**Hand-over after the visit to the school robotics team**

They need a competition robot with an elevator for this season's game: one robot a year.

**What it does**
- Drives on indoor carpet at about 5 m/s, in any direction and without turning first, because matches are short and crowded.
- Takes hold of a plastic pipe (114.3 mm across, 301.6 mm long, 0.7 kg) and places it on branches up to 1,830 mm high. Branches differ in tilt, so the pipe must also turn a quarter turn either way from upright.
- Goes from lowest to highest position within 1 s, and survives a 0.4 g sideways start at full height.
- At the end of the match, grips a hanging cage whose bars leave 120.5 mm between them. It lifts itself off the floor within 6 s and stays up when power is cut. In match trim, with bumpers, it weighs 68 kg.

**Game rules, all fixed**
- Frame outline at most 3,048 mm round; start height at most 1,067 mm, with everything inside the outline.
- During play, at most 457 mm beyond the outline.
- At most 52.2 kg without battery and bumpers.
- One 12 V, 18 Ah battery (181 x 167 x 77 mm), a 120 A main breaker, and a 40 A breaker for each motor. Controller, radio and power hub are bought in their cases.

**Use**
- Hard knocks from other robots, matches of a few minutes, and a battery change without tools between them.

**The maker**
- A student workshop for tube and plate work. Its deburring tumbler takes nothing over 300 mm, and it has no moulds or dies.

**Design reasoning**

**Reaching 1,830 from under 1,067**

The height decides the layout, so I start there. An upright pipe hangs about 160 mm below the gripper's axis, and its lower end has to pass over a branch at 1,830.

Two sliding members are simpler than three. With rails stretched to the height limit they give about 680 mm each. That puts an elbow that starts at 317 up at 1,675, and a 210 mm arm held upright puts the wrist at 1,885. The pipe's lower end is then at about 1,725, which is too low. A single swinging arm, pivoted 1,000 mm up over the frame's middle, would have to be 990 mm long to bring the wrist to 1,990. On its way up it would stand out 620 mm, against the 457 allowed.

So I use three slides of 568 mm. The elbow rises to 317 + 3 x 568 = 2,021 mm. Stowed, the highest point is the top cord sheave at 985.

The slides are rigged as a cascade: chains lift the first stage, and cords carry the second stage and the carriage along, up and down. One height then fixes all three, so the motor encoders and a single home switch are enough. The price is force, because the carriage's weight counts three times at the chains. With estimated masses of 3.2, 2.0 and 9.7 kg, holding takes 9.81 x (3.2 + 2 x 2.0 + 3 x 9.7) = 356 N. Two motors through 11.6 to 1 and 18-tooth sprockets give about 840 N at 40 A and 1,260 N at 60 A. Free speed at the first stage is 0.99 m/s, so the stroke takes about 0.6 s plus starting and stopping.

The rails are 50.8 x 25.4 mm tube in 6061 with 1.6 mm walls, nested at 38.1 mm pitch. Twelve milled blocks guide them on ball bearings. At full stroke the first stage still has 167 mm between its upper and lower blocks, and the second has 190. Side rollers run beside the rails' corners, clear of the holes, and take the sideways start. Two crossed cords brace the fixed frame.

**A base that moves any way**

Six fixed wheels cannot go sideways. Wheels with slanted rollers can, but they lose push. I choose four steered and driven wheels, one in each corner of a frame 736.6 mm square.

- **Drive:** 6.12 to 1 on a 101.6 mm wheel gives 6,000 / 6.12 x 0.319 m / 60 = 5.2 m/s free. At 80 A each wheel has 8.1 N m, or 159 N at the tread.
- **Steering:** 20 to 1 gives 13.2 N m at 40 A. Scrubbing a loaded wheel on the spot takes about 2.
- **Bearings:** a thin-section bearing of 88.9 mm bore carries each turret. The bevel pinion has a bearing on both sides, 44 mm apart, because the single 5 mm wide bearing above it can't hold it straight by itself.

The motors hang under the top plate, which keeps their mass low.

**Arm, wrist and gripper**

With the arm level, the elbow holds about 9.81 x (1.8 x 0.12 + 2.4 x 0.32 + 0.7 x 0.41) = 12.5 N m. One motor through 64.8 to 1 gives 43 N m at 40 A. The last pinion pushes with over 1,000 N, so it gets an outboard bearing on two posts.

The wrist needs pitch and roll. A motor for each at the wrist would put over a kilogram at the arm's tip. I keep both motors on the carriage and bring their motion up the arm by belts to three mitre gears. Turning together they pitch, and turning against each other they roll. Each gives 5.4 N m at 20 A. Pitch needs about 4 N m with a pipe, and has both motors to share it. Roll runs about 100 degrees each way.

Two driven rollers with soft 76 mm wheels hold the pipe, with about 3 mm of squeeze in each wheel. The gripper's upper and lower plates are polycarbonate, which bends in a collision and comes back.

**Climbing**

I would like the elevator to do this too. At 60 A its carriage pulls only 1,260 / 3 = 420 N against 670 N of robot. Gearing it down to suit would cost the 1 s lift.

So there is a separate arm at the rear, pulled over by a winch. Sprung hooks, 110 mm wide when folded, pass between the cage's bars. The cage loads the arm's head with 920 N. At the rope's shortest lever that is 920 x 0.286 / 0.160 = 1,640 N of pull. The motor at 20 A, through 100 to 1 onto a 25.4 mm drum, gives about 2,240 N. A ratchet holds without power. For the start, the same winch stands the arm's booms up inside the frame.

**Making one of each**

With one robot and no tooling, most pieces come in a few families:
- **Tube:** sawn and, except for the climber's booms and a few holes in the rear posts, drilled on one 12.7 mm grid, so brackets can move without new drawings.
- **Plate:** mostly 6.35 mm 6061, cut to outline, with bearing seats bored afterwards.
- **Shafts of the lift, arm and gripper gears:** 12.7 mm hexagonal 7075 bar, which turns gears without keys.
- **Wrist and gripper pulleys, small brackets and handles:** printed in PETG.

A bolt would crush a 1.6 mm tube, so a printed block sits inside at most through-bolted stations and end plugs serve at the ends. Steel sleeves carry the clamping force through the printed handles and strut feet. Long tubes and the belly pan don't fit the tumbler, so their edges are broken with a chamfer mill.

Motors, gears, belts, chain, bearings, wheels and electronics are bought. There are fifteen motors, one for each 40 A breaker in the hub.

**Leads, assembly and service**

The battery lies low between the long tubes. Leads for the carriage are clipped up the far fixed rail, then pass through two cable chains that are about half full. A sleeved loop crosses the wrist.

Wheel modules, carriage, elevator and gripper are each built on the bench. The endless belts go on before the plates that shut them in, so changing an arm belt means drawing the elbow axle and taking off a side of the arm. The lift's chains and cords have screw take-up, while belts run at fixed centres. The battery needs only a strap undone and a plug pulled.

**Check against the brief**

- **Speed and direction:** met, 5.2 m/s free, and still 5.0 at 15 A in each drive motor, which leaves about 120 N against drag.
- **Branch at 1,830:** met. With the arm 60 degrees forward and the lift just short of its stops, the pipe's lower end is at about 1,930.
- **Quarter turn of the pipe:** met, at least 97 degrees each way from upright.
- **Lift within 1 s:** about 0.7 s by calculation; to be tested.
- **0.4 g sideways at full height:** the centre of mass is near 0.6 m and the wheels stand 302 mm out, so it tips at about 0.5 g. The margin is thin; to be tested. The wheels can push 4 x 159 = 636 N, which is 0.95 g on 68 kg, so the controller holds acceleration and braking to 0.4 g in every direction while the lift is raised.
- **Climb:** 90 degrees at 23 degrees a second takes 4 s, so the 6 s is met on paper. Clearance under the hanging robot is to be tested, once the team has told us the cage's height. Holding without power is met by the ratchet.
- **Cage gap of 120.5:** met, 110.
- **Outline:** met, 2,946 mm round.
- **Start height:** met, 985 mm.
- **Everything inside at the start:** met for the climber, which stays at least 25 mm inside the rear line. The folded gripper comes very close to the front line, so it is to be tested with a pipe in it. If anything stands out, its folded pitch must change.
- **Reach beyond the outline:** met, 421 mm at the pipe's farthest corner.
- **Mass:** 54 kg estimated with battery and pipe, so 47.5 kg by the rule, still without the lift's brake. The 4.7 kg left are only 9%, on an estimate, so this isn't shown yet; to be weighed with the brake in, and plates lightened if it is over.
- **Supply and bought electronics:** met as to the parts. Wheels, lift and elbow peak above 40 A, so whether the breakers ride through a hard match is to be tested. The wheels alone may draw 4 x 80 = 320 A through the 120 A main breaker, so the controller needs a limit on the total current, not yet set.
- **Battery change without tools:** met with the climber let down to the rear. Folded for the start, its head hangs over the battery and blocks it. Only a powered solenoid frees the ratchet, so the winch must get a hand release for when the battery is flat.
- **Knocks:** to be tested with the bumpers, which must still be designed; the model has only the holes for their studs.

Some weak spots remain. Holding the lift safely at height is missed: it takes about 17 A in each motor, and without power the lift sinks onto its rubber stops. That can crush a hand, so before release the lift shaft must get a spring-applied brake that closes whenever the lift's motors are off, even with the battery still on. Holding takes 356 N at the sprockets' radius of 18.3 mm, or 6.5 N m, and stopping a moving lift takes more. The brake's size, its mounting beside the gearbox or the hub's leads, and its feed are still to be worked out, as the hub has no free output. The model doesn't have this brake yet.

Some arm positions would hit the frame with the lift down, and only the controller prevents them. Counted from the folded pose, it keeps the elbow under 95 degrees while the lift is down, and the wrist's pitch under 70 while the arm is upright. That stays open: buffers must be added where the arm would strike if the controller fails.

design.py (build123d, millimetres) builds the pieces and their assembly, and ends with product, the parts list, where each made piece names the folder of its shop programs. Its other words: bodies: what moves as one, the first standing still; joins: how the copies of a body hold; joints: a tree, each at 0 in the pose drawn; stops: copies that meet at the end of a range; couples: gears, screws, belts and cables; rolls: how it runs on the floor; springs: their two ends; cables: drawn only; order: each copy with the way it comes from, and how far; show: about six seconds of the product at work; along: threaded on before the wire is fixed; yearly: how many are made in a year; spec: the ratings, loads, sizes and flows of such a product; drives: what moves each axis; tools: tool points with their payload. Part 1 of 6:

FILE: design.py
"""FRC competition robot, 2025: swerve base, three-stage cascade lift, arm with a differential wrist, roller gripper and cage climber."""
import math

from build123d import *


# ---- Stock and standard faces
GRID = 12.7  # hole pitch of all tubes
INCH = 2 * GRID
WIDE = 2 * INCH  # broad side of a tube
THICK_WALL, THIN_WALL = 3.175, 1.6
PLATE, SHEET = 6.35, 3.175
HOLE = 5.2
CLEAR = {3: 3.4, 4: 4.5, 5: HOLE, 6: 6.4}
PITCHES = {3: 0.5, 4: 0.7, 5: 0.8, 6: 1.0}
HEX, HEX_BORE = 12.7, 12.76  # 1/2 inch hex shaft, across flats; the bar is drawn to h9, and is never over size
SMALL_HEX = 9.525  # 3/8 inch hex
MODULE, FACE, BACKLASH = 1.27, 9.5, 0.12  # spur gears of 20 diametral pitch
GEAR_HUB = 1.6  # on each side
GEAR_WIDE = FACE + 2 * GEAR_HUB
PLAY = 0.1  # at each end of a stack on a shaft
BELT_PITCH, BELT_WIDE, BELT_LAND, BELT_BACK, BELT_TOOTH = 5, 9, 0.57, 1.17, 2.06  # HTD 5M
RIB, POCKET_R = 4.5, 2  # ribs and corner radius of the lightening pockets
SEAT_TIGHT, SOFT_TIGHT, KEYED_TIGHT = 0.01, 0.06, 0.02  # interference of a bearing in metal, of one in plastics, and of a gear on its flats
MOTOR_D, MOTOR_LONG, MOTOR_CIRCLE, MOTOR_PILOT, MOTOR_SHAFT, MOTOR_FLAT = 60, 75, 50.8, 19.05, 8, 3.3  # Kraken X60 face
SMALL_MOTOR_D, SMALL_MOTOR_CIRCLE = 44, 34.9  # Kraken X44 face
MOTOR_TAP, MOTOR_OUT, MOTOR_STEP = 8, 30.5, 3  # depth of the face holes; shaft length; where its spline begins
MOTOR_END_TAP, SPLINE_PLAY = 13, 0.04  # the shaft's tapped end; a pinion's play on the spline
END_SPACERS = {"Drive": 2.3, "Steering": 13, "Gearbox": 11.7}  # they end 0.3 past the shaft, so that its screw clamps the pinion
PILOT_HOLE = MOTOR_PILOT + 0.25
ENCODER_SCREWS = 38  # magnetic encoder, between its two screws
MAGNET_D, MAGNET_H, MAGNET_SEAT = 6, 3, 6.05  # magnetised across its diameter under each encoder, and along its axis at the home switch
POST_D, SLIM_POST_D, AXLE_D = 12.7, 9.5, 12
# bore, outside, width, flange
BEARINGS = {"626": (6, 19, 6, 0), "685": (5, 11, 5, 0), "688": (8, 16, 5, 0), "6800": (10, 19, 5, 0), "6802": (15, 24, 5, 0), "6900": (10, 22, 6, 0),
            "F695": (5, 13, 4, 1), "F696": (6, 15, 5, 1.2), "FR8": (HEX, 28.575, 7.95, 1.6), "hex": (HEX_BORE, 28.575, 7.95, 1.6), "turret": (88.9, 101.6, 6.35, 0)}
FLANGE, RING_EDGE = BEARINGS["hex"][3], 0.3  # the outer rings' edges lead them into their seats
NEEDLE = (6, 10, 9)  # HK0609
LOW = (Align.CENTER, Align.CENTER, Align.MIN)
HIGH = (Align.CENTER, Align.CENTER, Align.MAX)


def seat(kind, tight=SEAT_TIGHT):
    return BEARINGS[kind][1] - tight


def journal_r(kind):
    return (BEARINGS[kind][0] + SEAT_TIGHT) / 2


def polar(r, angle, about=(0, 0)):
    return about[0] + r * math.cos(math.radians(angle)), about[1] + r * math.sin(math.radians(angle))


def heading(a, b):
    return math.degrees(math.atan2(b[1] - a[1], b[0] - a[0]))


def meet(a, ra, b, rb, side=1):
    """The point ra from a and rb from b, left (1) or right (-1) of the way from a to b."""
    d = math.dist(a, b)
    return polar(ra, heading(a, b) + side * math.degrees(math.acos((ra * ra + d * d - rb * rb) / (2 * ra * d))), a)


def centres(n1, n2):
    return MODULE * (n1 + n2) / 2


def in_mesh(a, na, turn, b, nb):
    """How gear b must be turned to mesh with gear a."""
    return heading(b, a) - (0.5 - (heading(a, b) - turn) * na / 360) * 360 / nb


def pulley_r(teeth):
    return teeth * BELT_PITCH / (2 * math.pi)


def belt_centres(n1, n2, length):
    r1, r2, c = pulley_r(n1), pulley_r(n2), length / 2
    for _ in range(60):
        a = math.asin((r1 - r2) / c)
        c = (length - r1 * (math.pi + 2 * a) - r2 * (math.pi - 2 * a)) / (2 * math.cos(a))
    return c


def swap(p):
    return p[1], p[0], *p[2:]


# ---- Outlines
def wrap(circles):
    """The face inside a band laid anticlockwise round circles (x, y, r); a negative r is a hollow."""
    runs = []
    for a, b in zip(circles, [*circles[1:], circles[0]]):
        out = heading(a, b) - math.degrees(math.acos((a[2] - b[2]) / math.dist(a[:2], b[:2])))
        runs.append((polar(a[2], out, a), polar(b[2], out, b), out))
    edges = []
    for c, before, after in zip(circles, [runs[-1], *runs[:-1]], runs):
        sweep = (after[2] - before[2]) % 360 - (360 if c[2] < 0 else 0)
        if c[2]:
            edges.append(Edge.make_three_point_arc(before[1], polar(c[2], before[2] + sweep / 2, c), after[0]))
        edges.append(Edge.make_line(after[0], after[1]))
    return Face(Wire(edges))


def rounded(corners, r=0):
    """The face inside corners (x, y) or (x, y, radius), listed anticlockwise."""
    circles = []
    for a, b, c in zip([corners[-1], *corners[:-1]], corners, [*corners[1:], corners[0]]):
        bend = (heading(b, c) - heading(a, b) + 180) % 360 - 180
        radius = math.copysign(b[2] if len(b) > 2 else r, bend)
        circles.append((*polar(radius / math.cos(math.radians(bend / 2)), heading(a, b) + bend / 2 + 90, b), radius))
    return wrap(circles)


def oblong(long, wide, r):
    return rounded([(s * long / 2, t * wide / 2) for s, t in ((1, -1), (1, 1), (-1, 1), (-1, -1))], r)


def pockets(field, ribs, bosses, rib=RIB):
    """Lightening pockets: what ribs (from, to) and bosses (x, y, r) leave of a field, grown by the corner radius."""
    with BuildSketch(mode=Mode.PRIVATE) as cells:
        add(field)
        for a, b in ribs:
            with Locations(Location(((a[0] + b[0]) / 2, (a[1] + b[1]) / 2), heading(a, b))):
                Rectangle(math.dist(a[:2], b[:2]), rib + 2 * POCKET_R, mode=Mode.SUBTRACT)
        for x, y, r in bosses:
            with Locations((x, y)):
                Circle(r + POCKET_R, mode=Mode.SUBTRACT)
    return [Face(cell.outer_wire().offset_2d(POCKET_R)) for cell in cells.faces() if cell.area > 6]


def gear_outline(teeth):
    """Involute teeth of 20 degrees, the first on +x."""
    pitch = MODULE * teeth / 2
    base, tip, root = pitch * math.cos(math.radians(20)), pitch + MODULE, pitch - 1.25 * MODULE
    start = max(base, root)

    def half(r):
        roll = math.acos(base / r)
        return math.degrees((math.pi * MODULE / 2 - BACKLASH) / (2 * pitch) + 0.0149 - math.tan(roll) + roll)

    flank = [(r, half(r)) for r in (start, (start + tip) / 2, tip)]
    foot = flank[0][1] * (0.85 if teeth < 18 else 1)  # small pinions are undercut
    edges = []
    for k in range(teeth):
        at = 360 * k / teeth
        rise, fall = [polar(r, at - a) for r, a in flank], [polar(r, at + a) for r, a in flank[::-1]]
        edges += [Edge.make_three_point_arc(*rise), Edge.make_line(rise[-1], fall[0]), Edge.make_three_point_arc(*fall)]
        gap = [fall[-1], polar(root, at + foot), polar(root, at + 360 / teeth - foot), polar(start, at + 360 / teeth - flank[0][1])]
        edges += [Edge.make_line(a, b) for a, b in (zip(gap, gap[1:]) if teeth < 24 else [gap[1:3]] if start == root else [(gap[0], gap[3])] if start - root < 0.3 else zip(gap, gap[1:]))]
    return Face(Wire(edges))


GROOVE_R = 1.65  # of a pulley's groove


def pulley_outline(teeth):
    """HTD 5M grooves, the first on +x."""
    tip = pulley_r(teeth) - BELT_LAND
    floor, edge = tip - BELT_TOOTH - 0.14, math.sqrt(tip ** 2 - GROOVE_R ** 2)
    side, edges = math.degrees(math.asin(GROOVE_R / tip)), []
    for k in range(teeth):
        at = 360 * k / teeth
        a, b, c, d, e = [polar(v, at + 90, polar(u, at)) for u, v in ((edge, -GROOVE_R), (floor + GROOVE_R, -GROOVE_R), (floor, 0), (floor + GROOVE_R, GROOVE_R), (edge, GROOVE_R))]
        edges += [Edge.make_line(a, b), Edge.make_three_point_arc(b, c, d), Edge.make_line(d, e), Edge.make_three_point_arc(e, polar(tip, at + 180 / teeth), polar(tip, at + 360 / teeth - side))]
    return Face(Wire(edges))


def bevel_cone(teeth, mate, module, near, far):
    """Straight bevel teeth that run toward an apex at the origin, from z = -near to -far."""
    r, cone = module * teeth / 2, math.atan2(teeth, mate)
    virtual, slant, flank = r / math.cos(cone), r / math.sin(cone), []
    base = virtual * math.cos(math.radians(20))
    for h in (-1.25 * module, 0, 0.9 * module):
        roll = math.acos(base / max(virtual + h, base))
        half = (virtual + h) * ((math.pi * module / 2 - 2 * BACKLASH) / (2 * virtual) + 0.0149 - math.tan(roll) + roll)
        flank.append(((r + h * math.cos(cone)) / (slant * math.cos(cone) - h * math.sin(cone)), math.degrees(half / (r + h * math.cos(cone)))))
    ring = [polar(s, 360 * k / teeth + way * a) for k in range(teeth) for way in (-1, 1) for s, a in flank[::-way]]
    top, bottom = [[(x * z, y * z, -z) for x, y in ring] for z in (near, far)]
    sides = [(top[k - 1], bottom[k - 1], bottom[k], top[k]) for k in range(len(ring))]
    return Solid(Shell([Face(Wire.make_polygon(points)) for points in (top, bottom[::-1], *sides)]))


def bevel_blank(teeth, mate, module, face, bore, back):
    """Half section (r, z) of a bevel gear whose back lies at z = -back."""
    r, cone = module * teeth / 2, math.atan2(teeth, mate)
    slant = r / math.sin(cone)
    toe = (slant - face) / slant
    tip, root = [(r + h * math.cos(cone), h * math.sin(cone) - slant * math.cos(cone)) for h in (1.2 * module, -1.6 * module)]
    return [(bore, toe * root[1]), (bore, -back), (root[0], -back), root, tip, (toe * tip[0], toe * tip[1]), (toe * root[0], toe * root[1])]


def section(points):
    """A half section (r, z), to revolve about z."""
    return Face(Wire.make_polygon([(r, 0, z) for r, z in points]))


def hexagon(flats):
    return Face(Wire.make_polygon([polar(flats / math.sqrt(3), 60 * k) for k in range(6)]))


def disc(d, at=(0, 0)):
    return Face(Wire.make_circle(d / 2, Plane((*at[:2], 0))))


def discs(d, points):
    return [disc(d, p) for p in points]


# ---- Shapes that many pieces share
def flat(outline, thick, *cuts):
    """A plate from z = 0, with lists of faces cut through it."""
    with BuildPart() as plate:
        with BuildSketch():
            add(outline)
            for faces in cuts:
                add(faces, mode=Mode.SUBTRACT)
        extrude(amount=thick)
    return plate.part


def stations(first, last):
    return [first + k * GRID for k in range(int((last - first) / GRID + 1e-6) + 1)]


def grid(xs):
    return [(x, y) for x in xs for y in (-GRID, 0, GRID)]


def tube(length, wall, broad, narrow, width=WIDE, ports=()):
    """A tube along x from 0, width along y and an inch along z. broad: holes (x, y) along z; narrow: holes (x) along y; ports: (x, d) along z."""
    with BuildPart() as bar:
        with BuildSketch(Plane.YZ):
            Rectangle(width, INCH)
            Rectangle(width - 2 * wall, INCH - 2 * wall, mode=Mode.SUBTRACT)
        extrude(amount=length)
        drills = [Solid.make_cylinder(HOLE / 2, WIDE, Plane((x, y, -INCH))) for x, y in broad]
        drills += [Solid.make_cylinder(d / 2, WIDE, Plane((x, 0, -INCH))) for x, d in ports]
        add(drills, mode=Mode.SUBTRACT)
        if narrow:
            add([Solid.make_cylinder(HOLE / 2, 2 * WIDE, Plane((x, -WIDE, 0), z_dir=(0, 1, 0))) for x in narrow], mode=Mode.SUBTRACT)
    return bar.part


def punched(length, first=GRID, wall=THIN_WALL):
    """A tube with the full grid of holes."""
    xs = stations(first, length - GRID / 2)
    return tube(length, wall, grid(xs), xs)


# Bolts clamp the thin tubes through blocks inside. Each is pushed to its station with a gauge rod and pinned there, while a drop of glue through the next hole sets
CRUSH_LONG, CRUSH_HIGH, CRUSH_WIDE, CRUSH_HOLE = 11, 22, 47.2, 5.5


def crush_block(wide, holes, cross):
    """Lies about its station as the tube does."""
    with BuildPart() as block:
        Box(CRUSH_LONG, wide, CRUSH_HIGH)
        chamfer(block.edges().filter_by(Axis.X), 0.8)
        with Locations(*holes):
            Cylinder(CRUSH_HOLE / 2, CRUSH_HIGH, mode=Mode.SUBTRACT)
        Cylinder(cross / 2, wide, rotation=(90, 0, 0), mode=Mode.SUBTRACT)
    return block.part


def make_crush_block():
    return crush_block(CRUSH_WIDE, grid([0]), CRUSH_HOLE + 0.2)


def make_square_crush_block():
    return crush_block(CRUSH_HIGH, [(0, 0)], CLEAR[6] + 0.2)


TAP_DEEP, TAP_DRILL_DEEP = 14, 18  # tapped ends of posts and shafts
SHORT_TAP = (11, 13)  # depths of thread and core hole where there is less room


def tapped_end(d, z, way, deep=TAP_DEEP, drilled=TAP_DRILL_DEEP):
    """The room of a blind tapped hole on the z axis that starts at z and runs toward way."""
    core = (d - PITCHES[d]) / 2
    return [(0, z), (d / 2, z), (d / 2, z + way * deep), (core, z + way * deep), (core, z + way * drilled), (0, z + way * (drilled + 0.6 * core))]


def under_reamer(d):
    return round((d - 0.25) * 10) / 10


def reamed_end(d, deep):
    """The room of a blind reamed hole that runs up the z axis."""
    core = under_reamer(d) / 2
    return [(0, 0), (d / 2, 0), (d / 2, deep), (core, deep), (core, deep + 1), (0, deep + 1 + 0.6 * core)]


def spacer(d, bore, length):
    with BuildPart() as sleeve:
        Cylinder(d / 2, length, align=LOW)
        chamfer(sleeve.edges().filter_by(GeomType.CIRCLE), 0.3)
        Cylinder(bore / 2, length, align=LOW, mode=Mode.SUBTRACT)
    return sleeve.part


def post(d, length, thread=5):
    """A round post, tapped at both ends."""
    with BuildPart() as rod:
        Cylinder(d / 2, length, align=LOW)
        chamfer(rod.edges().filter_by(GeomType.CIRCLE), 0.4)
        for z, way in ((0, 1), (length, -1)):
            revolve(section(tapped_end(thread, z, way)), Axis.Z, mode=Mode.SUBTRACT)
    return rod.part


def hex_shaft(length):
    """Hex bar, tapped M5 at both ends."""
    with BuildPart() as shaft:
        extrude(hexagon(HEX), length, dir=(0, 0, 1))
        revolve(section([(0, 0), (6.2, 0), (7.7, 1.5), (7.7, length - 1.5), (6.2, length), (0, length)]), Axis.Z, mode=Mode.INTERSECT)
        for z, way in ((0, 1), (length, -1)):
            revolve(section(tapped_end(5, z, way)), Axis.Z, mode=Mode.SUBTRACT)
    return shaft.part


def shouldered_shaft(length):
    """Hex bar between two flanged bearings, with a turned journal beyond each end of length."""
    journal, r = BEARINGS["FR8"][2], HEX / 2 - 0.02
    with BuildPart() as shaft:
        extrude(Pos(0, 0, -journal) * hexagon(HEX), length + 2 * journal, dir=(0, 0, 1))
        end = [(0, -journal), (r - 0.5, -journal), (r, 0.5 - journal), (r, 0), (8, 0)]
        revolve(section(end + [(x, length - z) for x, z in end[::-1]]), Axis.Z, mode=Mode.INTERSECT)
    return shaft.part


def dead_axle(half, shoulder, thread):
    """Carries two 6900 bearings against its shoulders; tapped at both ends."""
    side = [(AXLE_D / 2, shoulder), (journal_r("6900"), shoulder), (journal_r("6900"), half - 0.4), (4.6, half), (0, half)]
    with BuildPart() as axle:
        revolve(section(side + [(r, -z) for r, z in side[::-1]]), Axis.Z)
        for way in (1, -1):
            revolve(section(tapped_end(thread, way * half, -way)), Axis.Z, mode=Mode.SUBTRACT)
    return axle.part


SLEEVE_D, SLEEVE_WALL = 19, 2  # spacer tube over hex shafts


def make_sleeve(length):
    return flat(disc(SLEEVE_D), length, disc(SLEEVE_D - 2 * SLEEVE_WALL))


# ---- Standard parts
def make_cap_screw(d, length):
    head = {3: 5.5, 4: 7, 5: 8.5, 6: 10}[d]
    with BuildPart() as screw:
        revolve(section([(0, -length), (0.38 * d, -length), (d / 2, -length + 0.12 * d), (d / 2, 0), (head / 2, 0), (head / 2, 0.9 * d), (head / 2 - 0.08 * d, d), (0, d)]), Axis.Z)
        extrude(Pos(0, 0, d) * hexagon(0.8 * d), 0.55 * d, dir=(0, 0, -1), mode=Mode.SUBTRACT)
    return screw.part


def make_button_screw(d, length):
    head, high = {3: 5.7, 4: 7.6, 5: 9.5, 6: 10.5}[d], 0.55 * d
    with BuildPart() as screw:
        revolve(section([(0, -length), (0.38 * d, -length), (d / 2, -length + 0.12 * d), (d / 2, 0), (head / 2, 0), (head / 2, 0.15 * high), (0.41 * head, 0.6 * high), (0.4 * d, high), (0, high)]), Axis.Z)
        extrude(Pos(0, 0, high) * hexagon(0.6 * d), 0.6 * high, dir=(0, 0, -1), mode=Mode.SUBTRACT)
    return screw.part


def make_tapping_screw(d, length):
    with BuildPart() as screw:
        revolve(section([(0, -length), (d / 2, 0.8 * d - length), (d / 2, 0), (0.96 * d, 0), (0.96 * d, 0.4 * d), (0.6 * d, 0.75 * d), (0, 0.8 * d)]), Axis.Z)
        with Locations((0, 0, 0.8 * d)):
            Box(d, 0.2 * d, 0.4 * d, align=HIGH, mode=Mode.SUBTRACT)
            Box(0.2 * d, d, 0.4 * d, align=HIGH, mode=Mode.SUBTRACT)
    return screw.part


def make_set_screw(d, length):
    with BuildPart() as screw:
        revolve(section([(0, -length), (0.31 * d, -length), (d / 2, 0.19 * d - length), (d / 2, 0), (0, 0)]), Axis.Z)
        extrude(hexagon(d / 2), 0.4 * d, dir=(0, 0, -1), mode=Mode.SUBTRACT)
    return screw.part


SINK_D = 2.24 * 6  # ISO 10642 M6


def make_sunk_screw(length):
    with BuildPart() as screw:
        revolve(section([(0, -length), (2.4, -length), (3, 0.6 - length), (3, 3 - SINK_D / 2), (SINK_D / 2, 0), (0, 0)]), Axis.Z)
        extrude(hexagon(4), 2.5, dir=(0, 0, -1), mode=Mode.SUBTRACT)
    return screw.part


def make_lock_nut(d=5):
    flats, body, high = {3: (5.5, 2.4, 4), 5: (8, 4.7, 6.2), 6: (10, 5.2, 7)}[d]
    with BuildPart() as nut:
        extrude(hexagon(flats), body, dir=(0, 0, 1))
        Cylinder(0.45 * flats, high, align=LOW)
        Cylinder(d / 2, high, align=LOW, mode=Mode.SUBTRACT)
    return nut.part


NUT_HIGH = 2.5


def make_jam_nut():
    return flat(hexagon(8), NUT_HIGH, disc(5))


def make_washer(bore, outside, thick):
    return flat(disc(outside), thick, disc(bore))


WASHER, PLAIN_WASHER = 1.2, (5.3, 10, 1)


def make_end_washer():
    return flat(disc(18), WASHER, disc(5.3))


def make_rivet(grip):
    with BuildPart() as rivet:
        revolve(section([(0, 0.6), (1.5, 0.6), (1.5, 1.8), (3.2, 1.5), (4.75, 0.6), (4.75, 0), (2.4, 0), (2.4, -grip), (3.5, -grip - 0.6), (3.5, -grip - 2), (2.5, -grip - 4.5), (0, -grip - 4.5)]), Axis.Z)
    return rivet.part


def make_eye_bolt(length):
    with BuildPart() as bolt:
        with Locations((0, 0, 8)):
            Torus(5.5, 2, rotation=(90, 0, 0))
        revolve(section([(0, -length), (2.5, -length), (2.5, 0), (4.5, 0), (4.5, 1.5), (2.5, 3), (0, 3)]), Axis.Z)
    return bolt.part


CLIP_D, SMALL_CLIP_D, CLIP_WALL = 16, 10, 1.5


def clip_eye(d):
    """The middle of a clip's loop, seen from its fixing hole."""
    return Vector(d / 2 + CLIP_WALL + 5, 0, d / 2 + CLIP_WALL)


def make_clip(d):
    """A P-clip for leads that run along y."""
    eye = clip_eye(d)
    with BuildPart() as clip:
        with BuildSketch(Plane.XZ):
            add(disc(d + 2 * CLIP_WALL - 0.2, (eye.X, eye.Z)))
            add(rounded([(-5.5, 0), (eye.X, 0), (eye.X, SHEET), (-5.5, SHEET)]))
            add(disc(d, (eye.X, eye.Z)), mode=Mode.SUBTRACT)
        extrude(amount=5, both=True)
        Cylinder(HOLE / 2, SHEET, align=LOW, mode=Mode.SUBTRACT)
    return clip.part


def make_magnet():
    return flat(disc(MAGNET_D), MAGNET_H)


def ring_gap(kind):
    """The radius at which a bearing's rings meet."""
    bore, outside = BEARINGS[kind][:2]
    return {"hex": 9.8, "FR8": 9.8, "turret": 47.5}.get(kind, bore / 2 + 0.18 * (outside - bore))


def raceway(kind, play=0):
    """Where the inner ring is a slip fit on its shaft, the balls that keep it are drawn as a ridge."""
    r, middle, half = ring_gap(kind) + play, BEARINGS[kind][2] / 2, 0.8 + play
    return [(r, middle - half), (r + 0.8, middle - half), (r + 0.8, middle + half), (r, middle + half)] if kind in ("hex", "FR8", "F695", "F696") else []


def shields(kind, r):
    """The half section of an outer ring, from radius r at z = 0 round to the other side; a flange lies at the bottom."""
    bore, outside, width, flange = BEARINGS[kind]
    shield = outside / 2 - 0.11 * (outside - bore)
    rim = [(outside / 2 + 0.8 * flange, 0), (outside / 2 + 0.8 * flange, flange), (outside / 2, flange)] if flange else [(outside / 2 - RING_EDGE, 0), (outside / 2, RING_EDGE)]
    return [(r, 0.3), (shield, 0.3), (shield, 0), *rim, (outside / 2, width - RING_EDGE), (outside / 2 - RING_EDGE, width), (shield, width), (shield, width - 0.3), (r, width - 0.3)]


def make_outer_ring(kind):
    with BuildPart() as ring:
        revolve(section(shields(kind, ring_gap(kind) + 0.03) + raceway(kind, 0.03)[::-1]), Axis.Z)
    return ring.part


def make_inner_ring(kind):
    bore, _, width, _ = BEARINGS[kind]
    with BuildPart() as ring:
        revolve(section([(0, 0), (ring_gap(kind), 0), *raceway(kind), (ring_gap(kind), width), (0, width)]), Axis.Z)
        extrude(hexagon(bore) if kind == "hex" else disc(bore), width, dir=(0, 0, 1), mode=Mode.SUBTRACT)
    return ring.part


def flatted(d, play=0):
    """The motor shaft's section; its spline is drawn as a flat."""
    r, x = (d + play) / 2, MOTOR_FLAT + play / 2
    y = math.sqrt(r * r - x * x)
    return Face(Wire([Edge.make_three_point_arc((x, y), (-r, 0), (x, -y)), Edge.make_line((x, -y), (x, y))]))


def motor_holes(circle):
    return [polar(circle / 2, 30 + 60 * k) for k in range(6)]


def make_motor(d=MOTOR_D, circle=MOTOR_CIRCLE):
    """The face lies on z = 0; the controller is the finned cap at the rear."""
    r, cap = d / 2, 22 - MOTOR_LONG
    with BuildPart() as case:
        revolve(section([(4.05, 2), (MOTOR_PILOT / 2, 2), (MOTOR_PILOT / 2, 0), (r - 0.6, 0), (r, -0.6), (r, cap + 1), (r - 0.8, cap + 1), (r - 0.8, cap), (r, cap),
                         (r, 2.5 - MOTOR_LONG), (r - 2.5, -MOTOR_LONG), (0, -MOTOR_LONG), (0, -40.2), (4.05, -40.2)]), Axis.Z)
        with BuildSketch():
            add(discs(5, motor_holes(circle)))
        extrude(amount=-MOTOR_TAP, mode=Mode.SUBTRACT)
        with BuildSketch(Plane.XY.offset(-MOTOR_LONG)):
            for k in range(4):
                with Locations((0, r * (0.15 + 0.18 * k))):
                    SlotOverall(d * (0.78 - 0.05 * k * k), 0.09 * r)  # cooling slots
            add(discs(0.3 * r, [(-0.4 * r, -0.5 * r), (0.4 * r, -0.5 * r)]))  # power terminals
        extrude(amount=3, mode=Mode.SUBTRACT)
    return case.part


def make_rotor():
    with BuildPart() as shaft:
        with Locations((0, 0, -40)):
            Cylinder(MOTOR_SHAFT / 2, 40 + MOTOR_STEP, align=LOW)
        extrude(Pos(0, 0, MOTOR_STEP) * flatted(MOTOR_SHAFT), MOTOR_OUT - MOTOR_STEP, dir=(0, 0, 1))
        with Locations((0, 0, MOTOR_OUT)):
            Hole(2.5, MOTOR_END_TAP)
    return shaft.part


def make_pinion(teeth):
    """Slides on a motor's spline; the screw in the shaft's end clamps it between two spacers."""
    return flat(gear_outline(teeth), FACE, flatted(MOTOR_SHAFT, SPLINE_PLAY))


def make_pressed_pinion(teeth):
    return flat(gear_outline(teeth), FACE, flatted(MOTOR_SHAFT - KEYED_TIGHT))


def make_pinion_spacer(out):
    """The pinion lies against it, and then stands this far out from the motor's face."""
    return flat(disc(11), out - MOTOR_STEP, flatted(MOTOR_SHAFT + 0.06))


def make_end_spacer(kind):
    return flat(disc(11), END_SPACERS[kind], disc(MOTOR_SHAFT + 0.06))


def make_gear(teeth, bore=HEX_BORE):
    """A spur gear with a hex bore, its hub on z = 0; the larger ones have a thin web."""
    rim = MODULE * teeth / 2 - 5
    with BuildPart() as gear:
        extrude(Pos(0, 0, GEAR_HUB) * gear_outline(teeth), FACE, dir=(0, 0, 1))
        Cylinder(9, GEAR_WIDE, align=LOW)
        if teeth >= 40:
            for z, depth in ((0, 4), (GEAR_WIDE, -4)):
                revolve(section([(11, z), (rim, z), (rim, z + depth), (11, z + depth)]), Axis.Z, mode=Mode.SUBTRACT)
        extrude(hexagon(bore), GEAR_WIDE, dir=(0, 0, 1), mode=Mode.SUBTRACT)
    return gear.part


IDLER_FLANGE = BEARINGS["F696"][3]
IDLER_WIDE = FACE + 2 * IDLER_FLANGE


def make_idler(teeth):
    """A spur gear that is shut in between the flanges of two F696 bearings."""
    return flat(gear_outline(teeth), FACE, disc(seat("F696")))


def make_needle_bearing():
    bore, outside, width = NEEDLE
    return spacer(outside, bore + 0.04, width)


def make_belt(n1, n2, apart):
    """Round pulleys at the origin and at x = apart, from z = 0. The teeth that lie in the grooves are left out."""
    r1, r2 = pulley_r(n1), pulley_r(n2)
    slope = math.degrees(math.asin((r1 - r2) / apart))
    run = apart * math.cos(math.radians(slope))
    free = [math.sqrt(2 * r * BELT_TOOTH) + 1.5 for r in (r1, r2)]
    with BuildPart() as belt:
        with BuildSketch():
            add(wrap([(0, 0, r1 + BELT_BACK), (apart, 0, r2 + BELT_BACK)]))
            add(wrap([(0, 0, r1 - BELT_LAND + 0.02), (apart, 0, r2 - BELT_LAND + 0.02)]), mode=Mode.SUBTRACT)
            start = polar(r1 - BELT_LAND - BELT_TOOTH + 1.5, 90 - slope)
            teeth = [polar(free[0] + k * BELT_PITCH, -slope, start) for k in range(int((run - sum(free)) / BELT_PITCH) + 1)]
            add(discs(3, [(x, s * y) for x, y in teeth for s in (1, -1)]))
        extrude(amount=BELT_WIDE)
    return belt.part


ENCODER_FOOT = 3


def make_encoder():
    """Absolute magnetic encoder in its clear case; the sensor looks down the z axis."""
    with BuildPart() as case:
        with BuildSketch():
            SlotCenterToCenter(ENCODER_SCREWS, 9)
            add(discs(CLEAR[3], [(s * ENCODER_SCREWS / 2, 0) for s in (1, -1)]), mode=Mode.SUBTRACT)
        extrude(amount=ENCODER_FOOT)
        with BuildSketch():
            RectangleRounded(29, 29, 3)
        extrude(amount=14)
        chamfer(case.edges().group_by(Axis.Z)[-1], 1.5)
        Cylinder(7.5, 2, align=LOW, mode=Mode.SUBTRACT)
    return case.part


# ---- Drive base
HALF = 368.3  # half the frame, 29 inches square
RAIL = 520.7
RAIL_AT = HALF - GRID
FLOOR = INCH  # underside of the rails
DECK = FLOOR + WIDE
LONG_AT, LONG = 9 * GRID, 2 * (HALF - INCH)
PORT_AT, PORT_D = 24 * GRID, 28  # cable ports in the long tubes
TEE_BAR, TEE_STEM = (-3, -2, -1, 1, 2, 3), (2, 3, 4)  # rivets of a T gusset, in grid steps
POST_HIGH = 66.7
CAP_AT, CAP_POSTS = 7 * GRID, 4 * GRID
COVER_Z = DECK + POST_HIGH
COVER_POSTS = [(RAIL_AT, 2 * GRID), (13 * GRID, LONG_AT), (19 * GRID, LONG_AT)]
COVER_LEG = (142, -25)
BATTERY, BATTERY_X = (167, 181, 77), -57  # 12 V 18 Ah, lying flat
STRAP_WIDE, STRAP_THICK = 25, 1.5
STOP_WALL, STOP_HIGH, BATTERY_PLAY = 8, 24, 0.5  # of the battery's two end stops
STOP_RIVETS = [(BATTERY[0] / 2 + 17, y) for y in (-80, -30, 30, 80)]
CONTROLLER, CONTROLLER_AT = (143, 146, 30), (224, 11)
HUB, HUB_AT = (225, 111, 36), (-20, 270)
HUB_SWITCHED, HUB_BUS = (100, 0), [(100, 32), (100, 20)]  # terminals of its switched channel, and of the bus, in and out
BREAKER, BREAKER_AT = (48, 74, 30), (-290, 0)
GYRO, GYRO_AT = (45, 45, 13), (82, 0)
CONNECTOR, CONNECTOR_AT, CONNECTOR_POLE = (35, 81, 15.9), (-236, -15), 8  # Anderson SB50
CONNECTOR_HOLES = [(s * 9.55, 21) for s in (1, -1)]
CONNECTOR_SCREWS = [(CONNECTOR_AT[0] + x, CONNECTOR_AT[1] + y) for x, y in CONNECTOR_HOLES]
BOX_INSET, BOX_TAP = 7, 10


def box_screws(size, at=(0, 0)):
    return [(at[0] + s * (size[0] / 2 - BOX_INSET), at[1] + s * (size[1] / 2 - BOX_INSET)) for s in (1, -1)]


PAN_RIVETS = [p for s in (1, -1) for t in (-1, 1) for p in ((t * 10 * GRID, s * RAIL_AT), (t * GRID, s * RAIL_AT), (s * RAIL_AT, t * 6 * GRID), (t * 21 * GRID, s * LONG_AT), (t * 3 * GRID, s * LONG_AT))]
CAP_SCREWS = [(t * CAP_AT + u * CAP_POSTS / 2, s * RAIL_AT) for s in (1, -1) for t in (1, -1) for u in (1, -1)]
SILL_BOLTS = [(x * GRID, s * LONG_AT) for x in (7, 9) for s in (1, -1)]
PILLOW_SCREWS = [(x * GRID, s * LONG_AT) for x in (2, 4) for s in (1, -1)]
BATTERY_RIVETS = [(BATTERY_X + s * x, y) for x, y in STOP_RIVETS for s in (1, -1)]
PAN_CELL, PAN_RIB, PAN_LEAST = 8 * GRID, 5, 200  # the pan's diamond lattice: pitch, rib, and the area of the smallest window
PAN_LEDGE, PAN_RIM, PAN_BOSS, PAN_PAD = 2, 10, 9, 30  # what the lattice leaves beside the tubes, at the free edges, round a screw and under a rear post


def make_frame_rail():
    return punched(RAIL, GRID / 2, THICK_WALL)


def make_long_tube():
    xs = stations(GRID, LONG - GRID)
    ports = [LONG / 2 + s * PORT_AT for s in (1, -1)]
    return tube(LONG, THIN_WALL, grid([x for x in xs if min(abs(x - p) for p in ports) > PORT_D / 2 + 4]), xs, ports=[(p, PORT_D) for p in ports])


def pan_lattice(outline, screws):
    """Windows in both side bays and in the front bay; the pan stays whole under the battery and behind it."""
    side_bay, inside = (RAIL_AT + LONG_AT) / 2, GRID + PAN_LEDGE + POCKET_R
    field = Face(outline.outer_wire().offset_2d(-PAN_RIM - POCKET_R))
    with BuildSketch(mode=Mode.PRIVATE) as bays:
        with Locations((0, side_bay), (0, -side_bay)):
            Rectangle(2 * (RAIL_AT - inside), RAIL_AT - LONG_AT - 2 * inside)
        with Locations((RAIL_AT - inside, 0)):
            Rectangle(RAIL_AT - COVER_LEG[0] - 2 * inside, 2 * (LONG_AT - inside), align=(Align.MAX, Align.CENTER))
        add(field, mode=Mode.INTERSECT)
    reach = int(2 * HALF / PAN_CELL)
    ribs = [((k * PAN_CELL - s * HALF, -HALF), (k * PAN_CELL + s * HALF, HALF)) for k in range(-reach, reach + 1) for s in (1, -1)]
    bosses = [(*p, PAN_BOSS) for p in screws] + [(POST_X, s * POST_Y, PAN_PAD) for s in (1, -1)]
    return [window for window in pockets(bays.sketch, ribs, bosses, PAN_RIB) if window.area > PAN_LEAST]


def make_belly_pan():
    quarter = [(HALF, -140, 6), (HALF, 140, 6), (250, 250, 30)]
    outline = [(*polar(math.hypot(x, y), heading((0, 0), (x, y)) + 90 * k), r) for k in range(4) for x, y, r in quarter]
    slots = [(BATTERY_X + s * (BATTERY[0] + STRAP_THICK) / 2, 0) for s in (1, -1)]
    boxes = [p for size, at in ((CONTROLLER, CONTROLLER_AT), (HUB, HUB_AT), (BREAKER, BREAKER_AT), (GYRO, GYRO_AT)) for p in box_screws(size, at)]
    return flat(rounded(outline), SHEET, discs(HOLE, [*PAN_RIVETS, *CAP_SCREWS, *COVER_POSTS, COVER_LEG, *SILL_BOLTS, *PILLOW_SCREWS, *BATTERY_RIVETS]), discs(CLEAR[4], boxes), discs(CLEAR[3], CONNECTOR_SCREWS),
                pan_lattice(rounded([p[:2] for p in outline]), boxes),
                [wrap([(x, y - STRAP_WIDE / 2, 2.5), (x, y + STRAP_WIDE / 2, 2.5)]) for x, y in slots])


TEE_HOLES = [(0, k * GRID) for k in TEE_BAR] + [(-k * GRID, 0) for k in TEE_STEM]


def make_t_gusset():
    half = [(GRID, 4 * GRID), (-GRID, 4 * GRID), (-GRID, GRID, 12), (-5 * GRID, GRID)]
    return flat(rounded(half + [(p[0], -p[1], *p[2:]) for p in half[::-1]], 4), SHEET, discs(HOLE, TEE_HOLES))


def make_port_bush():
    """Slit, so that it closes to let its barb through the tube."""
    r, barb, end = PORT_D / 2 - 0.1, 27.8, 30.4
    with BuildPart() as bush:
        revolve(section([(11.5, 0), (16.5, 0), (16.5, 2), (r, 2), (r, barb), (r + 0.6, barb + 0.4), (r + 0.6, barb + 0.8), (r - 0.5, end), (11.5, end)]), Axis.Z)
        Box(PORT_D, 4, end, align=(Align.MIN, Align.CENTER, Align.MIN), mode=Mode.SUBTRACT)
    return bush.part


def make_deck_post():
    return post(POST_D, POST_HIGH)


def make_cover_leg():
    return post(POST_D, POST_HIGH + WIDE)


CAP_THICK = 8


def make_panel_cap():
    """Its slanted face takes a side panel."""
    with BuildPart() as cap:
        with BuildSketch():
            SlotCenterToCenter(CAP_POSTS, INCH)
            add(discs(5.5, [(s * CAP_POSTS / 2, 0) for s in (1, -1)]), mode=Mode.SUBTRACT)
        extrude(amount=CAP_THICK)
        with BuildSketch(Plane.YZ):
            Polygon((-GRID, CAP_THICK), (GRID, CAP_THICK), (GRID, 22), (4, 31), align=None)
        extrude(amount=15, both=True)
        with BuildSketch(Plane((0, -4.35, 19.5), z_dir=(0, -23, 16.7))):
            Circle(2.1)
        extrude(amount=-10, mode=Mode.SUBTRACT)
    return cap.part


def make_cover():
    return flat(rounded([(133, -40), (250, -75), (HALF - 22, -75), (HALF - 2, 15), (HALF - 2, 40), (HALF - 22, 162), (133, 162)], 6), SHEET, discs(HOLE, [*COVER_POSTS, COVER_LEG]))


def electronics_box(size):
    with BuildPart() as box:
        with BuildSketch():
            RectangleRounded(*size[:2], 5)
        extrude(amount=size[2])
        chamfer(box.edges().group_by(Axis.Z)[-1], 2)
        with BuildSketch():
            add(discs(4, box_screws(size)))
        extrude(amount=BOX_TAP, mode=Mode.SUBTRACT)
    return box.part


def make_controller():
    with BuildPart() as box:
        add(electronics_box(CONTROLLER))
        with BuildSketch(Plane.XY.offset(CONTROLLER[2])):
            with Locations((0, 62), (0, -62)):
                with GridLocations(9, 0, 10, 1):
                    Rectangle(4, 9)  # signal headers
            with Locations((60, 0)):
                with GridLocations(0, 9, 1, 8):
                    Rectangle(9, 4)
            with Locations((22, 0)):
                Rectangle(8, 50)  # expansion port
            with Locations((-60, -35), (-60, 0), (-60, 35)):
                Rectangle(12, 18)  # supply, bus and Ethernet sockets
        extrude(amount=7)
    return box.part


def make_power_hub():
    with BuildPart() as box:
        add(electronics_box(HUB))
        with BuildSketch(Plane.XY.offset(HUB[2])):
            with GridLocations(17, 44, 10, 2):
                Rectangle(7, 20)  # 40 A breakers
            with GridLocations(17, 92, 10, 2):
                Rectangle(13, 10)  # lever terminals
            with Locations(HUB_SWITCHED, *HUB_BUS):
                Rectangle(13, 10)  # switched channel and bus
            with Locations((-100, 0)):
                Rectangle(14, 40)  # battery terminals
        extrude(amount=8)
    return box.part


def make_main_breaker():
    with BuildPart() as box:
        add(electronics_box(BREAKER))
        with Locations((0, 0, BREAKER[2])):
            Cylinder(6, 8, align=LOW)  # trip button
            with Locations((0, 24), (0, -24)):
                Cylinder(3.2, 12, align=LOW)  # studs
    return box.part


def make_gyro():
    return electronics_box(GYRO)


def make_battery():
    with BuildPart() as case:
        Box(*BATTERY, align=LOW)
        fillet(case.edges().filter_by(Axis.X), 4)
        with Locations(*[(7 - BATTERY[0] / 2, s * 72, BATTERY[2]) for s in (1, -1)]):
            Box(14, 24, 22, align=HIGH, mode=Mode.SUBTRACT)
        with Locations(*[(7 - BATTERY[0] / 2, s * 72, BATTERY[2] - 22) for s in (1, -1)]):
            Box(12, 12, 12, align=LOW)  # terminals
    return case.part


def make_battery_stop():
    """About the battery's middle. Its horns fill the room beside the long tubes, and its slopes lead the battery in."""
    x, y, wide = BATTERY[0] / 2 + BATTERY_PLAY, BATTERY[1] / 2 + BATTERY_PLAY, LONG_AT - GRID - BATTERY_PLAY
    with BuildPart() as stop:
        add(flat(rounded([(x - 25, -wide), (x + STOP_WALL, -wide), (x + STOP_WALL, wide), (x - 25, wide)], 2), STOP_HIGH))
        add(flat(rounded([(x, -wide), (x + 24, -wide), (x + 24, wide), (x, wide)], 3), THICK_WALL, discs(HOLE, STOP_RIVETS)))
        Box(2 * x, 2 * y, STOP_HIGH, align=LOW, mode=Mode.SUBTRACT)
        with BuildSketch(Plane.XY.offset(STOP_HIGH - 6)):
            Rectangle(2 * x, 2 * y)
        extrude(amount=6, taper=-25, mode=Mode.SUBTRACT)
        Box(2 * (x + 2 * STRAP_THICK), STRAP_WIDE + 6, STOP_HIGH, align=LOW, mode=Mode.SUBTRACT)
    return stop.part


def make_battery_connector():
    """Both halves, mated; the battery's half, toward -y, pulls out. They are drawn as one."""
    with BuildPart() as pair:
        add(flat(oblong(*CONNECTOR[:2], 2), CONNECTOR[2], discs(3.6, CONNECTOR_HOLES)))
        with Locations((0, 0, CONNECTOR[2])):
            Box(CONNECTOR[0], 0.6, 1, align=HIGH, mode=Mode.SUBTRACT)
    return pair.part


def make_battery_strap():
    """Round the battery and under the pan."""
    with BuildPart() as strap:
        with BuildSketch(Plane.XZ):
            with Locations((0, (BATTERY[2] - SHEET) / 2)):
                RectangleRounded(BATTERY[0] + 2 * STRAP_THICK, BATTERY[2] + SHEET + 2 * STRAP_THICK, STRAP_THICK)
                Rectangle(BATTERY[0], BATTERY[2] + SHEET, mode=Mode.SUBTRACT)
        extrude(amount=STRAP_WIDE / 2, both=True)
    return strap.part


# ---- Swerve module, about its steering axis; the frame's corner lies toward +x, +y
EDGE = 66.675
MODULE_AT = HALF - EDGE
RAIL_END = RAIL / 2 - MODULE_AT
RISER_LONG, RISER_HIGH = 5 * GRID, 22.2
MAIN_Z, MAIN_THICK = DECK + RISER_HIGH, 7.95
TOP_POST = 47.6
TOP_Z = MAIN_Z + MAIN_THICK + TOP_POST
MOTOR_Z = 121.5
WHEEL_D, WHEEL_WIDE = 101.6, 38.1
DRIVE_TEETH = (14, 40, 50, 28, 16, 15, 45)  # pinion, idler, double gear, bevel shaft's gear, bevels
STEER_TEETH, STEER_BELT = (12, 72, 18, 60), 365  # pinion, gear, pulleys: 20 to 1, with 6.4 teeth of the small pulley in the belt
BEVEL_MODULE, BEVEL_FACE = 1.5, 9
DRIVE_IDLER = polar(centres(*DRIVE_TEETH[1:3]), 173)
DRIVE_MOTOR = polar(centres(*DRIVE_TEETH[:2]), 173, DRIVE_IDLER)
STEER_MOTOR = swap(DRIVE_MOTOR)
STEER_APART = belt_centres(STEER_TEETH[3], STEER_TEETH[2], STEER_BELT)
STEER_SHAFT = meet((0, 0), STEER_APART, STEER_MOTOR, centres(*STEER_TEETH[:2]), -1)
BEVEL_AT = centres(*DRIVE_TEETH[3:5])
STEER_SCREWS = [polar(MOTOR_CIRCLE / 2, a, STEER_MOTOR) for a in (30, 330, 270)]  # clear of the steering gear; the last also holds the handle
DRIVE_SCREWS = [polar(MOTOR_CIRCLE / 2, a, DRIVE_MOTOR) for a in (60, 240, 180)]
TOP_POSTS = [(40, -42), (-42, 40), (-70, -24)]
RAIL_BOLTS = [p for k in (0.5, 2.5, 4.5) for p in ((EDGE - GRID, RAIL_END - k * GRID), (RAIL_END - k * GRID, EDGE - GRID))]
CORNER_POST, BLOCK_SCREW = (EDGE - 8, EDGE - 8), (EDGE - 8, EDGE - 31)
RETAINERS, RETAINER_WASHER = [polar(55, 45 + 120 * k) for k in range(3)], (4.3, 12, 1)  # washers under the outer ring of the turret's bearing
ENCODER_HOLES = [polar(ENCODER_SCREWS / 2, a) for a in (135, -45)]
TURRET_FLOOR, TURRET_TOP, TURRET_TEETH_Z = 115, 121, 108.5
WHEEL_ROOM = 103.5  # the pocket under the turret ends here
# The bevel pinion is straddled: its nose runs in a needle bearing in the fork, its shaft in a 688 under the spur pinion, 44 apart.
# At 80 A the teeth put 310 N on the nose and 340 N on the 688, whose static rating is 590 N
BEVEL_BEARING_Z, BEVEL_RELIEF, FORK_NOTCH = 109, 20, 21
FORK_THICK, FORK_HALF = 12.7, 33.5
FORK_IN = BEVEL_AT - FORK_THICK / 2
FORK_SCREWS = [(s * 24, t * (FORK_IN + FORK_THICK / 2)) for s in (1, -1) for t in (1, -1)]  # the forks' corners clamp the inner ring
LOW_GEAR_Z, STEER_GEAR_Z, DRIVE_GEAR_Z = 116, 129.8, 140.5
BEVEL_SCREWS = [polar(17, 60 * k + 30) for k in range(6)]
BEVEL_APEX, WEB = BEVEL_AT, 8  # the wheel's web ends this far from its middle
HANDLE_SPAN, HANDLE_SEAT = math.dist(STEER_SCREWS[2], DRIVE_SCREWS[2]), 13
LIMITER_D = 8  # metal sleeves in printed pieces take the screws' clamping force
TOP_LIP = 1.2  # under the column's bearing
ARM_END = RAIL_END - RISER_LONG


def module_outline(inner):
    arm = [(ARM_END + 6, EDGE - 6, 6), (ARM_END + 6, EDGE - 17.5, 6)]
    return wrap([(*CORNER_POST, 8), *arm, *inner, *[swap(c) for c in arm[::-1]]])


def make_main_plate():
    hollow = -MOTOR_D / 2 - 1.5
    outline = module_outline([(*DRIVE_MOTOR, hollow), (*TOP_POSTS[2], 8), (*STEER_SHAFT, 13), (*STEER_MOTOR, hollow)])
    row = [p for k in range(-2, 3) for p in ((EDGE - 8, k * GRID - 3), (k * GRID - 3, EDGE - 8))]
    with BuildPart() as plate:
        add(flat(outline, MAIN_THICK, disc(97), discs(5, RAIL_BOLTS + TOP_POSTS), discs(4, RETAINERS), discs(HOLE, [CORNER_POST, BLOCK_SCREW]), discs(CLEAR[4], row), disc(seat("F695"), STEER_SHAFT)))
        Cylinder(seat("turret") / 2, BEARINGS["turret"][2], align=LOW, mode=Mode.SUBTRACT)
    return plate.part


def make_guard():
    return flat(module_outline([(0, 0, 64)]), PLATE, disc(110), discs(HOLE, [*RAIL_BOLTS, CORNER_POST]))


def make_riser():
    with BuildPart() as block:
        Box(RISER_LONG, INCH, RISER_HIGH, align=LOW)
        with GridLocations(INCH, 0, 3, 1):
            Hole(HOLE / 2)
    return block.part


BLOCK_HIGH = 25.4


def make_corner_block():
    """The bumper's stud goes into the middle hole."""
    return flat(rounded([(EDGE - 21, EDGE - 38), (EDGE, EDGE - 38), (EDGE, EDGE, 8), (EDGE - 21, EDGE)], 3), BLOCK_HIGH, discs(5, [CORNER_POST, BLOCK_SCREW]), disc(6, (EDGE - 9, EDGE - 19.5)))


def make_corner_post():
    return spacer(SLIM_POST_D, HOLE, MAIN_Z - FLOOR)


def make_top_post():
    return spacer(SLIM_POST_D, HOLE, TOP_POST)


def make_motor_spacer():
    return spacer(8, HOLE, TOP_Z - MOTOR_Z - PLATE)


def make_motor_plate():
    return flat(disc(MOTOR_D + 2), PLATE, disc(PILOT_HOLE), discs(HOLE, motor_holes(MOTOR_CIRCLE)))

def make_top_plate():
    hull = [(10, 10, 37), (*DRIVE_MOTOR, 35), (*STEER_MOTOR, 35)]
    o, (right, left, rear) = (0, 0), TOP_POSTS
    ribs = [(o, p) for p in ((50, 8), (8, 50), right, left, rear, STEER_SHAFT, DRIVE_IDLER)]
    for shaft, motor, side, screws in ((STEER_SHAFT, STEER_MOTOR, right, STEER_SCREWS), (DRIVE_IDLER, DRIVE_MOTOR, left, DRIVE_SCREWS)):
        ribs += [(shaft, motor), (shaft, side), (shaft, rear), (shaft, screws[1 if shaft is DRIVE_IDLER else 2]), (motor, side), *[(motor, p) for p in screws]]
    bosses = [(*o, 15), (*STEER_SHAFT, 10.5), (*DRIVE_IDLER, 8), (*STEER_MOTOR, 13.5), (*DRIVE_MOTOR, 13.5), *[(*p, 6.5) for p in TOP_POSTS + STEER_SCREWS + DRIVE_SCREWS + ENCODER_HOLES]]
    with BuildPart() as plate:
        add(flat(wrap(hull), PLATE, pockets(wrap([(x, y, r - 7) for x, y, r in hull]), ribs, bosses), disc(16), disc(seat("F695"), STEER_SHAFT), disc(6, DRIVE_IDLER),
                 discs(PILOT_HOLE, [STEER_MOTOR, DRIVE_MOTOR]), discs(HOLE, TOP_POSTS + STEER_SCREWS + DRIVE_SCREWS), discs(3, ENCODER_HOLES)))
        with Locations((0, 0, TOP_LIP)):
            Cylinder(seat("6800") / 2, PLATE, align=LOW, mode=Mode.SUBTRACT)
    return plate.part


COLUMN_SPIGOT = 10
TURRET_SHOULDER, TURRET_RECESS, BEVEL_SHAFT_HOLE = 95, 84, 13
TURRET_SEAT, TURRET_SEAT_HIGH = BEARINGS["turret"][0] + 2 * SEAT_TIGHT, BEARINGS["turret"][2]
TURRET_FOOT = [(TURRET_SEAT / 2 - 0.5, 0), (TURRET_SEAT / 2, 0.5), (TURRET_SEAT / 2, TURRET_SEAT_HIGH), (TURRET_SHOULDER / 2, TURRET_SEAT_HIGH), (TURRET_SHOULDER / 2, TURRET_TEETH_Z - MAIN_Z)]


def wheel_room():
    return oblong(56, WHEEL_WIDE + 2, 6)


def make_turret():
    """Stands on z = 0 at the main plate's underside; the wheel's axle lies along y."""
    floor, top, teeth = TURRET_FLOOR - MAIN_Z, TURRET_TOP - MAIN_Z, TURRET_TEETH_Z - MAIN_Z
    with BuildPart() as turret:
        revolve(section([(0, 0), *TURRET_FOOT, (0, teeth)]), Axis.Z)
        extrude(Pos(0, 0, teeth) * pulley_outline(STEER_TEETH[3]), top - teeth, dir=(0, 0, 1))
        with Locations((0, 0, floor)):
            Cylinder(TURRET_RECESS / 2, top, align=LOW, mode=Mode.SUBTRACT)
        with BuildSketch():
            add(wheel_room())
        extrude(amount=WHEEL_ROOM - MAIN_Z, mode=Mode.SUBTRACT)
        with BuildSketch():
            add([disc(COLUMN_SPIGOT), disc(BEVEL_SHAFT_HOLE, (0, BEVEL_AT)), *discs(HOLE, FORK_SCREWS)])
        extrude(amount=top, mode=Mode.SUBTRACT)
        with Locations((0, BEVEL_AT)):  # the bearing goes in from below, against the lip that takes the bevel's thrust
            Cylinder(BEVEL_RELIEF / 2, WHEEL_ROOM - MAIN_Z, align=LOW, mode=Mode.SUBTRACT)
            Cylinder(seat("688") / 2, BEVEL_BEARING_Z + BEARINGS["688"][2] - MAIN_Z, align=LOW, mode=Mode.SUBTRACT)
    return turret.part


GEAR_TOP = DRIVE_GEAR_Z + FACE
COLUMN_TOP = TOP_Z + PLATE - 0.5


def make_column():
    """Stands on z = 0 at the turret's floor. The top plate's bearing slides on by hand, and leaves the turret's height to the main bearing."""
    spigot, top, end = COLUMN_SPIGOT / 2 + 0.015, TOP_Z + TOP_LIP - TURRET_FLOOR, COLUMN_TOP - TURRET_FLOOR
    foot, lower, upper = LOW_GEAR_Z - TURRET_FLOOR, journal_r("6802"), BEARINGS["6800"][0] / 2 - 0.01  # the upper one is 10 f7
    with BuildPart() as column:
        revolve(section([(0, -11), (spigot - 0.5, -11), (spigot, -10.5), (spigot, 0), (8.8, 0), (8.8, foot), (lower, foot), (lower, top - 2.5), (7, top - 2), (6, top - 2), (6, top), (upper, top),
                         (upper, end - 0.4), (4.6, end), (MAGNET_SEAT / 2, end), (MAGNET_SEAT / 2, end - MAGNET_H + 1), (0, end - MAGNET_H + 1)]), Axis.Z)
    return column.part


def make_double_gear():
    high, outside, width = GEAR_TOP - LOW_GEAR_Z, seat("6802"), BEARINGS["6802"][2]
    with BuildPart() as gear:
        extrude(gear_outline(DRIVE_TEETH[3]), FACE, dir=(0, 0, 1))
        Cylinder(15, high, align=LOW)
        extrude(Pos(0, 0, high - FACE) * gear_outline(DRIVE_TEETH[2]), FACE, dir=(0, 0, 1))
        revolve(section([(0, 0), (outside / 2, 0), (outside / 2, width), (11, width), (11, high - width), (outside / 2, high - width), (outside / 2, high), (0, high)]), Axis.Z, mode=Mode.SUBTRACT)
    return gear.part


def make_idler_spacer():
    return spacer(9, CLEAR[6], TOP_Z - GEAR_TOP - IDLER_FLANGE)


SHIM = LOW_GEAR_Z - BEVEL_BEARING_Z - BEARINGS["688"][2]


def make_shim():
    """The pinion above it keeps the inner ring against the bevel shaft's shoulder."""
    return flat(disc(11), SHIM, disc(8.05))


def make_bevel_shaft():
    """The cone's apex is the origin, on the wheel's axle."""
    (n, mate), journal = DRIVE_TEETH[5:], BEARINGS["688"][0] / 2 - 0.005  # 8 g5, for the 688 bearing
    bearing, gear, nose, tip = BEVEL_BEARING_Z - WHEEL_D / 2, LOW_GEAR_Z - WHEEL_D / 2, NEEDLE[0] / 2, FORK_NOTCH - NEEDLE[2] + 0.5
    with BuildPart() as shaft:
        add(bevel_cone(n, mate, BEVEL_MODULE, 20, 40), rotation=(180, 0, 0))
        revolve(section([(r, -z) for r, z in bevel_blank(n, mate, BEVEL_MODULE, BEVEL_FACE, 0, 36)]), Axis.Z, mode=Mode.INTERSECT)
        revolve(section([(0, 35), (5.5, 35), (5.5, bearing), (journal, bearing), (journal, gear), (0, gear)]), Axis.Z)
        revolve(section([(0, tip), (nose - 0.5, tip), (nose, tip + 0.5), (nose, 27), (0, 27)]), Axis.Z)
        extrude(Pos(0, 0, gear) * flatted(MOTOR_SHAFT), FACE, dir=(0, 0, 1))
    return shaft.part


def make_wheel_bevel():
    """The cone's apex is the origin."""
    mate, n = DRIVE_TEETH[5:]
    back = BEVEL_APEX - WEB
    with BuildPart() as gear:
        add(bevel_cone(n, mate, BEVEL_MODULE, 4, 22))
        revolve(section(bevel_blank(n, mate, BEVEL_MODULE, BEVEL_FACE, 22, back - 4)), Axis.Z, mode=Mode.INTERSECT)
        revolve(section([(13, -back), (30, -back), (30, 4.5 - back), (13, 4.5 - back)]), Axis.Z)
        with BuildSketch(Plane.XY.offset(-back)):
            add(discs(CLEAR[4], BEVEL_SCREWS))
        extrude(amount=back, mode=Mode.SUBTRACT)
    return gear.part


TREAD = 4.5
HUB_END = FORK_IN - 3  # spacers fill the room from there to the forks


def make_wheel():
    """Billet wheel about z."""
    rim, half, outside, width = WHEEL_D / 2 - TREAD, WHEEL_WIDE / 2, seat("6900"), BEARINGS["6900"][2]
    side = [(9, HUB_END - width), (outside / 2, HUB_END - width), (outside / 2, HUB_END), (12.95, HUB_END), (12.95, WEB), (22, WEB), (24, 2.5), (rim - 3.5, 2.5), (rim - 2.5, half), (rim, half)]
    with BuildPart() as wheel:
        revolve(section(side + [(r, -z) for r, z in side[::-1]]), Axis.Z)
        with BuildSketch():
            add(discs(4, BEVEL_SCREWS))
            add([rounded([polar(27, 60 * k - 20), polar(42, 60 * k - 23), polar(42, 60 * k), polar(42, 60 * k + 23), polar(27, 60 * k + 20)], 3) for k in range(6)])
        extrude(amount=WEB, both=True, mode=Mode.SUBTRACT)
    return wheel.part


def make_tread():
    with BuildPart() as tread:
        with BuildSketch():
            Circle(WHEEL_D / 2)
            Circle(WHEEL_D / 2 - TREAD, mode=Mode.SUBTRACT)
            with PolarLocations(WHEEL_D / 2, 48, 3.75):
                Circle(1.1, mode=Mode.SUBTRACT)
        extrude(amount=WHEEL_WIDE / 2, both=True)
    return tread.part


def make_wheel_axle():
    return dead_axle(FORK_IN, HUB_END - BEARINGS["6900"][2], 6)


FORK_HIGH, NEEDLE_SEAT = MAIN_Z - WHEEL_D / 2, NEEDLE[1] - 2 * SEAT_TIGHT


def make_fork():
    """The axle is the origin; the notch clears the bevel pinion, and its floor holds the needle bearing."""
    half = [(8, -9, 7), (FORK_HALF, FORK_HIGH - 13, 6), (FORK_HALF, FORK_HIGH, 1), (15, FORK_HIGH, 1), (15, FORK_NOTCH, 5)]
    with BuildPart() as fork:
        add(flat(rounded(half + [(-x, y, r) for x, y, r in half[::-1]]), FORK_THICK, disc(CLEAR[6])))
        with Locations(*[Plane((x, FORK_HIGH, FORK_THICK / 2), z_dir=(0, -1, 0)) for x, y in FORK_SCREWS if y > 0]):
            add(revolve(section(tapped_end(5, 0, 1, *SHORT_TAP)), Axis.Z, mode=Mode.PRIVATE), mode=Mode.SUBTRACT)
        with Locations(Plane((0, FORK_NOTCH, FORK_THICK / 2), z_dir=(0, -1, 0))):
            add(revolve(section(reamed_end(NEEDLE_SEAT, NEEDLE[2])), Axis.Z, mode=Mode.PRIVATE), mode=Mode.SUBTRACT)
    return fork.part


STEER_SHAFT_Z = MAIN_Z + MAIN_THICK + BEARINGS["F695"][3]


def make_steering_shaft():
    """Pulley and shaft in one; z = 0 lies on its lower bearing."""
    belt, gear, end = TURRET_TEETH_Z + 1 - STEER_SHAFT_Z, STEER_GEAR_Z - GEAR_HUB - STEER_SHAFT_Z, TOP_Z - BEARINGS["F695"][3] - STEER_SHAFT_Z
    rim = pulley_r(STEER_TEETH[2]) + 1
    with BuildPart() as shaft:
        revolve(section([(0, -4), (2.5, -4), (2.5, 0), (3.7, 0), (3.7, 0.6), (rim, 0.6), (rim, belt), (0, belt)]), Axis.Z)
        extrude(Pos(0, 0, belt) * pulley_outline(STEER_TEETH[2]), BELT_WIDE + 1, dir=(0, 0, 1))
        top = belt + BELT_WIDE + 1
        revolve(section([(0, top), (rim, top), (rim, top + 1), (7, top + 1), (7, gear), (3.7, gear), (3.7, end), (2.5, end), (2.5, end + 4), (0, end + 4)]), Axis.Z)
        extrude(Pos(0, 0, gear) * hexagon(SMALL_HEX), GEAR_WIDE, dir=(0, 0, 1))
    return shaft.part


def make_handle():
    """Lies flat as it is printed: x along the span, y up."""
    end, leg = HANDLE_SPAN / 2 + 8, HANDLE_SPAN / 2 - 7
    with BuildPart() as handle:
        with BuildSketch():
            with BuildLine():
                Polyline((-62, 59), (-leg, 38), (-leg, 25), (-end, 25), (-end, 0), (12 - leg, 0), (12 - leg, 32), (-57, 45))
                ThreePointArc((-57, 45), (0, 53), (57, 45))
                Polyline((57, 45), (leg - 12, 32), (leg - 12, 0), (end, 0), (end, 25), (leg, 25), (leg, 38), (62, 59))
                ThreePointArc((62, 59), (0, 69), (-62, 59))
            make_face()
        extrude(amount=8, both=True)
        chamfer([e for e in handle.edges() if abs(abs(e.center().Z) - 8) < 0.01 and e.center().Y > 1], 2.5)
        for s in (1, -1):
            with BuildSketch(Plane.XZ):
                add(disc(LIMITER_D + 0.3, (s * HANDLE_SPAN / 2, 0)))
            extrude(amount=-25, mode=Mode.SUBTRACT)
            with BuildSketch(Plane.XZ.offset(-HANDLE_SEAT)):
                add(disc(PLAIN_WASHER[1] + 0.6, (s * HANDLE_SPAN / 2, 0)))
            extrude(amount=-13, mode=Mode.SUBTRACT)
    return handle.part


# ---- Lift: plates are drawn in (x, z)
LIFT_X = 8 * GRID  # middle of the rails
FRONT, REAR = LIFT_X + INCH, LIFT_X - INCH
RAIL_PITCH = INCH + GRID
FIXED_Y = 15 * GRID
FIRST_Y, SECOND_Y, CARRIAGE_Y = (FIXED_Y - k * RAIL_PITCH for k in (1, 2, 3))
LIFT_HALF = FIXED_Y + GRID
FIXED_Z, FIXED_LONG = DECK + INCH, 62.5 * GRID
STAGE_LONG, CARRIAGE_LONG = 64 * GRID, 13 * GRID
PAD = 4  # rubber between the stages when they are down
FIRST_Z = 135
SECOND_Z = FIRST_Z + INCH + PAD
CARRIAGE_Z = SECOND_Z + INCH + PAD
